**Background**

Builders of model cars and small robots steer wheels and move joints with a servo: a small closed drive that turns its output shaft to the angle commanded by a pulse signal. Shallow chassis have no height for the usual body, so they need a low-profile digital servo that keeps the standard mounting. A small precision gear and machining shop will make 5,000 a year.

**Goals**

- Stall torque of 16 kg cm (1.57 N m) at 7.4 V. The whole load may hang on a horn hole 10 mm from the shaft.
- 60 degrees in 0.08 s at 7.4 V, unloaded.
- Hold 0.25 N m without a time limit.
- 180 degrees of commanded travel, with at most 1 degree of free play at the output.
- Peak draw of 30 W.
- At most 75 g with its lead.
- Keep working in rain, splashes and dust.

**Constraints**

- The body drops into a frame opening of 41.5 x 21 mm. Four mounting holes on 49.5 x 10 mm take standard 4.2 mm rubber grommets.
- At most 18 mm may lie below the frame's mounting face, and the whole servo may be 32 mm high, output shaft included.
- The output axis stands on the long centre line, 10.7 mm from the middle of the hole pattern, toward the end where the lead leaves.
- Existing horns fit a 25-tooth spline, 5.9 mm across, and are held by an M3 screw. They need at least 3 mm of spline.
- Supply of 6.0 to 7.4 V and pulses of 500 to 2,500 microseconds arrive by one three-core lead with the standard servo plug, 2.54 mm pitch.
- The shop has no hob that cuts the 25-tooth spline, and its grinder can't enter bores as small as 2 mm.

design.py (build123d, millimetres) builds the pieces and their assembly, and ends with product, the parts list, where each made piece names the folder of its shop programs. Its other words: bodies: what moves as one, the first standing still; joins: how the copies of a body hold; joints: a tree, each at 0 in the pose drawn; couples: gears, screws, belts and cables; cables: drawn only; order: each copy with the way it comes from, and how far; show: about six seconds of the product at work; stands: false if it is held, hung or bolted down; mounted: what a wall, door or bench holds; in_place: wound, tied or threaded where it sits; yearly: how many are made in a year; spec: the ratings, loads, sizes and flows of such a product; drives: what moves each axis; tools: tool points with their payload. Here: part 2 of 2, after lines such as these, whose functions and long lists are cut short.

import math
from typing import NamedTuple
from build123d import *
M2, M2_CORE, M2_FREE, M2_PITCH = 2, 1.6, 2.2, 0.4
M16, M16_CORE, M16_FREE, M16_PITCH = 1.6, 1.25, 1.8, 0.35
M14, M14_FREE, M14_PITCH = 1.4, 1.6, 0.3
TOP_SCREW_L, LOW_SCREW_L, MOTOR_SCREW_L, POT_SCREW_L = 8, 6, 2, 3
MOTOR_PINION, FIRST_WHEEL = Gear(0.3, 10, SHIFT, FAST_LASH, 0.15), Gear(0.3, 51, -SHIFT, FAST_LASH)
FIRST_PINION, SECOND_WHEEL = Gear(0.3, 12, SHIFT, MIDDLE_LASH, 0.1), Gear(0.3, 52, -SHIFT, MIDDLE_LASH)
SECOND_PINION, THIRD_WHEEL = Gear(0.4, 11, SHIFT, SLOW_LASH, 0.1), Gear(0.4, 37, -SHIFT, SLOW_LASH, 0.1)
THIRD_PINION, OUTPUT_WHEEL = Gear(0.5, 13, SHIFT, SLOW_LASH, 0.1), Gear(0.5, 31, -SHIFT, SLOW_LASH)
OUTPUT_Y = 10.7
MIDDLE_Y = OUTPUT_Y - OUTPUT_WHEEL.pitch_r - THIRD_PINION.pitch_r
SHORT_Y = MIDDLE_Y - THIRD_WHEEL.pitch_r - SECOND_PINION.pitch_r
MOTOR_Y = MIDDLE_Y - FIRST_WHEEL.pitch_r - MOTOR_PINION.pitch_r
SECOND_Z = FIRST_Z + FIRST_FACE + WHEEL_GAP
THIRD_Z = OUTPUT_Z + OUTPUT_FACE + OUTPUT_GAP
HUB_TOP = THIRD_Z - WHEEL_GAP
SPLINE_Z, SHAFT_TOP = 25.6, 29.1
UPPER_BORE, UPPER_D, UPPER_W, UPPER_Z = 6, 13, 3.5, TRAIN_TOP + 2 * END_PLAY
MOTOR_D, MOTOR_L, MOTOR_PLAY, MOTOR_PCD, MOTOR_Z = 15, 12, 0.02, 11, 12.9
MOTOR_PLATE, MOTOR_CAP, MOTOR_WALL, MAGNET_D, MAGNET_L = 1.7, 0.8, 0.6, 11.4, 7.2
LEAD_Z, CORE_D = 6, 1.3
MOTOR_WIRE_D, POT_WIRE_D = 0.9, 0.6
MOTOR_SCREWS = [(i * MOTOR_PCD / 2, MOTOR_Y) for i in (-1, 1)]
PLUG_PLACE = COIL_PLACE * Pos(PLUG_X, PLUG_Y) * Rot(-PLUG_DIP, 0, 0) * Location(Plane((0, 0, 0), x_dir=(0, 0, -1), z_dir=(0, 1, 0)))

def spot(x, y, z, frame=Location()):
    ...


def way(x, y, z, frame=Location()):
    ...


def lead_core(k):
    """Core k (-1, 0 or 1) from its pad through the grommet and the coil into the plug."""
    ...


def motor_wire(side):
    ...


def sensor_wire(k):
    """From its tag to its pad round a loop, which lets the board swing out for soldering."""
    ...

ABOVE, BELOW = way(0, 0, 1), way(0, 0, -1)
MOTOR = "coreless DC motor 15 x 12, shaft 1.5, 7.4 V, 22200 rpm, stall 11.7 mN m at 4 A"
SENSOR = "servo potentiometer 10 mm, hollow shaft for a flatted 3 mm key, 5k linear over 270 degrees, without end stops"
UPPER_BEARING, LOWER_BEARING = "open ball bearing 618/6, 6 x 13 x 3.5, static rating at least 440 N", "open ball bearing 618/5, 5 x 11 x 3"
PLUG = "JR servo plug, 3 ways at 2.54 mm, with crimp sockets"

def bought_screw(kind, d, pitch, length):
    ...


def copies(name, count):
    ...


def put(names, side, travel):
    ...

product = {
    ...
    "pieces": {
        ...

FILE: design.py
        "Grommet": {"folder": "grommet", "material": "rubber NBR", "finish": "black rubber"},
        "Control board": {"folder": "control_board", "material": "FR4", "finish": "green plastic"},
        "Insulator": {"folder": "insulator", "material": "PET", "finish": "white plastic"},
        "Motor can": {"bought": MOTOR, "material": "steel, nickel plated", "finish": "nickel", "grams": 10.5,
                      "threads": [{"male": False, "d": M14, "pitch": M14_PITCH, "from": [x, 0, 0], "to": [x, 0, -MOTOR_PLATE]} for x, y in MOTOR_SCREWS]},
        "Motor rotor": {"bought": MOTOR, "material": "copper", "finish": "copper", "grams": 2},
        "Sensor body": {"bought": SENSOR, "material": "PBT-GF30", "finish": "black plastic", "grams": 0.4},
        "Sensor shaft": {"bought": SENSOR, "material": "acetal (POM)", "finish": "white plastic", "grams": 0.1},
        "Upper inner ring": {"bought": UPPER_BEARING, "material": "bearing steel 100Cr6", "finish": "steel", "grams": 0.55},
        "Upper outer ring": {"bought": UPPER_BEARING, "material": "bearing steel 100Cr6", "finish": "steel", "grams": 1.35},
        "Lower inner ring": {"bought": LOWER_BEARING, "material": "bearing steel 100Cr6", "finish": "steel", "grams": 0.35},
        "Lower outer ring": {"bought": LOWER_BEARING, "material": "bearing steel 100Cr6", "finish": "steel", "grams": 0.8},
        "Top screw": bought_screw("small-head hexagon socket cap screw", M2, M2_PITCH, TOP_SCREW_L),
        "Bottom screw": bought_screw("JIS B 1111 cross recess pan head screw", M2, M2_PITCH, LOW_SCREW_L),
        "Motor screw": bought_screw("JCIS 10-70 cross recess pan head screw", M14, M14_PITCH, MOTOR_SCREW_L),
        "Sensor screw": bought_screw("JCIS 10-70 cross recess pan head screw", M16, M16_PITCH, POT_SCREW_L),
        "Shaft seal": {"bought": "O-ring 5 x 0.6, NBR", "material": "rubber NBR", "finish": "black rubber"},
        "Case seal": {"bought": "O-ring 31 x 0.5, NBR", "material": "rubber NBR", "finish": "black rubber"},
        "Plug housing": {"bought": PLUG, "material": "PA6", "finish": "black plastic", "grams": 0.2},
        "Plug socket": {"bought": PLUG, "material": "phosphor bronze", "finish": "brass", "grams": 0.07},
        "Lead band": {"bought": "self-adhesive paper tape, 9 wide", "material": "card", "finish": "white paint", "grams": 0.05},
    },
    "bodies": {
        "case": ["Middle body-1"],
        "output": ["Output gear-1", "Upper inner ring-1", "Lower inner ring-1", "Shaft seal-1", "Sensor shaft-1"],
        "third gear": ["Third pinion-1", "Third wheel-1"],
        "second gear": ["Second pinion-1", "Second wheel-1"],
        "first gear": ["First pinion-1", "First wheel-1"],
        "rotor": ["Motor rotor-1", "Motor pinion-1"],
    },
    "joins": [
        ["Long pin-1", "Middle body-1", "press"], ["Short pin-1", "Middle body-1", "press"],  # against an anvil in the motor's bore
        ["Pin bush-1", "Top cover-1", "press"], ["Pin bush-2", "Top cover-1", "press"],
        ["Lower outer ring-1", "Middle body-1", "press"], ["Sensor shaft-1", "Output gear-1", "press"],
        ["Second pinion-1", "Second wheel-1", "press"], ["First pinion-1", "First wheel-1", "press"],
        ["Third pinion-1", "Third wheel-1", "glue"], ["Motor pinion-1", "Motor rotor-1", "glue"],  # retaining compound, cured before greasing; the star and the flat carry the torque
        ["Control board-1", "Middle body-1", "glue"],  # bedded in silicone on its ledge
        ["Insulator-1", "Bottom cover-1", "glue"],  # self-adhesive
    ],
    "joints": [
        {"name": "output", "type": "hinge", "on": "case", "moves": "output", "at": spot(0, OUTPUT_Y, UPPER_Z), "axis": ABOVE, "range": [-90, 90]},  # the controller's; there is no stop
        {"name": "third gear", "type": "hinge", "on": "case", "moves": "third gear", "at": spot(0, MIDDLE_Y, THIRD_Z), "axis": ABOVE},
        {"name": "second gear", "type": "hinge", "on": "case", "moves": "second gear", "at": spot(0, SHORT_Y, HUB_TOP), "axis": ABOVE},
        {"name": "first gear", "type": "hinge", "on": "case", "moves": "first gear", "at": spot(0, MIDDLE_Y, SECOND_Z), "axis": ABOVE},
        {"name": "rotor", "type": "hinge", "on": "case", "moves": "rotor", "at": spot(0, MOTOR_Y, MOTOR_Z), "axis": ABOVE},
    ],
    "couples": [
        {"follows": "third gear", "drive": "output", "ratio": -OUTPUT_WHEEL.teeth / THIRD_PINION.teeth, "between": ["Third pinion-1", "Output gear-1"]},
        {"follows": "second gear", "drive": "third gear", "ratio": -THIRD_WHEEL.teeth / SECOND_PINION.teeth, "between": ["Second pinion-1", "Third wheel-1"]},
        {"follows": "first gear", "drive": "second gear", "ratio": -SECOND_WHEEL.teeth / FIRST_PINION.teeth, "between": ["First pinion-1", "Second wheel-1"]},
        {"follows": "rotor", "drive": "first gear", "ratio": -FIRST_WHEEL.teeth / MOTOR_PINION.teeth, "between": ["Motor pinion-1", "First wheel-1"]},
    ],
    # 11.7 mN m x 177 gives 1.57 N m at stall down to an efficiency of 0.76; a fifth of it, 0.8 A and 1.2 W of heat, can be held for good. 22200 rpm / 177 is 60 degrees in 0.08 s
    "drives": [{"joint": "output", "by": ["Motor can-1", "Motor rotor-1"], "rated": 0.31, "peak": 1.57, "speed": 750, "brake": False}],
    "tools": [{"on": "Output gear-1", "at": spot(10, OUTPUT_Y, SHAFT_TOP), "payload_kg": 16}],  # the stall rating, at the 10 mm hole of the user's horn, which isn't drawn
    # Supply: 6.0 to 7.4 V from the receiver or battery, 4 A at stall, by the red (plus) and brown (minus) cores to J1.
    # Logic rail: 3.3 V, 15 mA, from the regulator U2, for the controller U1 and the sensor.
    # Command: pulses of 500 to 2500 microseconds by the orange core to J1 and U1.
    # Motor: bridge Q1 to Q4, 4 A at stall, by two wires from J2; U3 and U4 drive its gates both ways. Sensor: three wires from J3, its wiper to U1's converter.
    # Protection: the shunt R1 gives the motor's current to U1's comparator and converter, and the thermistor R2 beside the can its temperature.
    # There is no brake, fan or stop button: cutting the supply stops the drive.
    # U1 is programmed and calibrated at J4, with only the bottom cover off.
    # Its firmware closes the loop, keeps to 90 degrees either side of the middle, chops at 4 A, and falls back to 0.8 A after a second of stall or at 80 C; none is written here
    "cables": [
        *({"d": CORE_D, "finish": finish, "through": lead_core(k)} for k, finish in ((-1, "#7a3a32 plastic"), (0, "#e82424 plastic"), (1, "#f58220 plastic"))),
        *({"d": MOTOR_WIRE_D, "finish": finish, "through": motor_wire(side)} for side, finish in ((-1, "red plastic"), (1, "black plastic"))),
        *({"d": POT_WIRE_D, "finish": finish, "through": sensor_wire(k)} for k, finish in ((-1, "red plastic"), (0, "yellow plastic"), (1, "green plastic"))),
    ],
    "order": [
        {"put": ["Middle body-1"]},
        put(["Long pin-1", "Short pin-1"], ABOVE, 15),
        put(["Lower inner ring-1", "Lower outer ring-1"], ABOVE, 12),  # pressed by its outer ring
        {"group": "motor", "steps": [{"put": ["Motor can-1", "Motor rotor-1"]}, put(["Motor pinion-1"], ABOVE, 5)]},
        put(["@motor"], BELOW, 15),
        put(copies("Motor screw", 2), ABOVE, 15),
        {"group": "first gear", "steps": [{"put": ["First wheel-1"]}, put(["First pinion-1"], ABOVE, 5)]},
        put(["@first gear"], ABOVE, 12),
        {"group": "second gear", "steps": [{"put": ["Second wheel-1"]}, put(["Second pinion-1"], ABOVE, 5)]},
        put(["@second gear"], ABOVE, 12),
        put(["Output gear-1"], ABOVE, 18),
        {"group": "third gear", "steps": [{"put": ["Third wheel-1"]}, put(["Third pinion-1"], BELOW, 6)]},
        put(["@third gear"], ABOVE, 15),
        put(["Upper inner ring-1", "Upper outer ring-1"], ABOVE, 10),
        put(["Shaft seal-1", "Case seal-1"], ABOVE, 12),  # the shaft's ring goes over the spline on a thimble
        {"group": "top cover", "steps": [{"put": ["Top cover-1"]}, put(copies("Pin bush", 2), BELOW, 8)]},
        put(["@top cover"], ABOVE, 14),
        put(copies("Top screw", 4), ABOVE, 12),
        put(["Sensor body-1", "Sensor shaft-1"], BELOW, 12),
        put(copies("Sensor screw", 2), BELOW, 15),
        put(["Grommet-1"], BELOW, 8),  # already on the lead, which is soldered to the board
        put(["Control board-1"], BELOW, 8),
        put(["Case seal-2"], BELOW, 8),
        {"group": "bottom cover", "steps": [{"put": ["Bottom cover-1"]}, put(["Insulator-1"], ABOVE, 8)]},
        put(["@bottom cover"], BELOW, 8),
        put(copies("Bottom screw", 4), BELOW, 10),
        put(["Plug housing-1", *copies("Plug socket", 3)], way(0, 0, 1, PLUG_PLACE), 20),  # the sockets are crimped on first and then latch in the housing
        {"put": ["Lead band-1"], "in_place": "wound"},
    ],
    "show": [
        {"move": {"output": 90}, "seconds": 1},
        {"move": {"output": -90}, "seconds": 1.8},
        {"move": {"output": 45}, "seconds": 1.2},
        {"move": {"output": -45}, "seconds": 1},
        {"move": {"output": 0}, "seconds": 1},
    ],
    "stands": False,
    "mounted": ["Middle body-1"],
    "spec": {"grams": 68, "volts": 7.4, "watts": 30, "loads": [{"joint": "output", "newton_metres": 1.57}]},
}
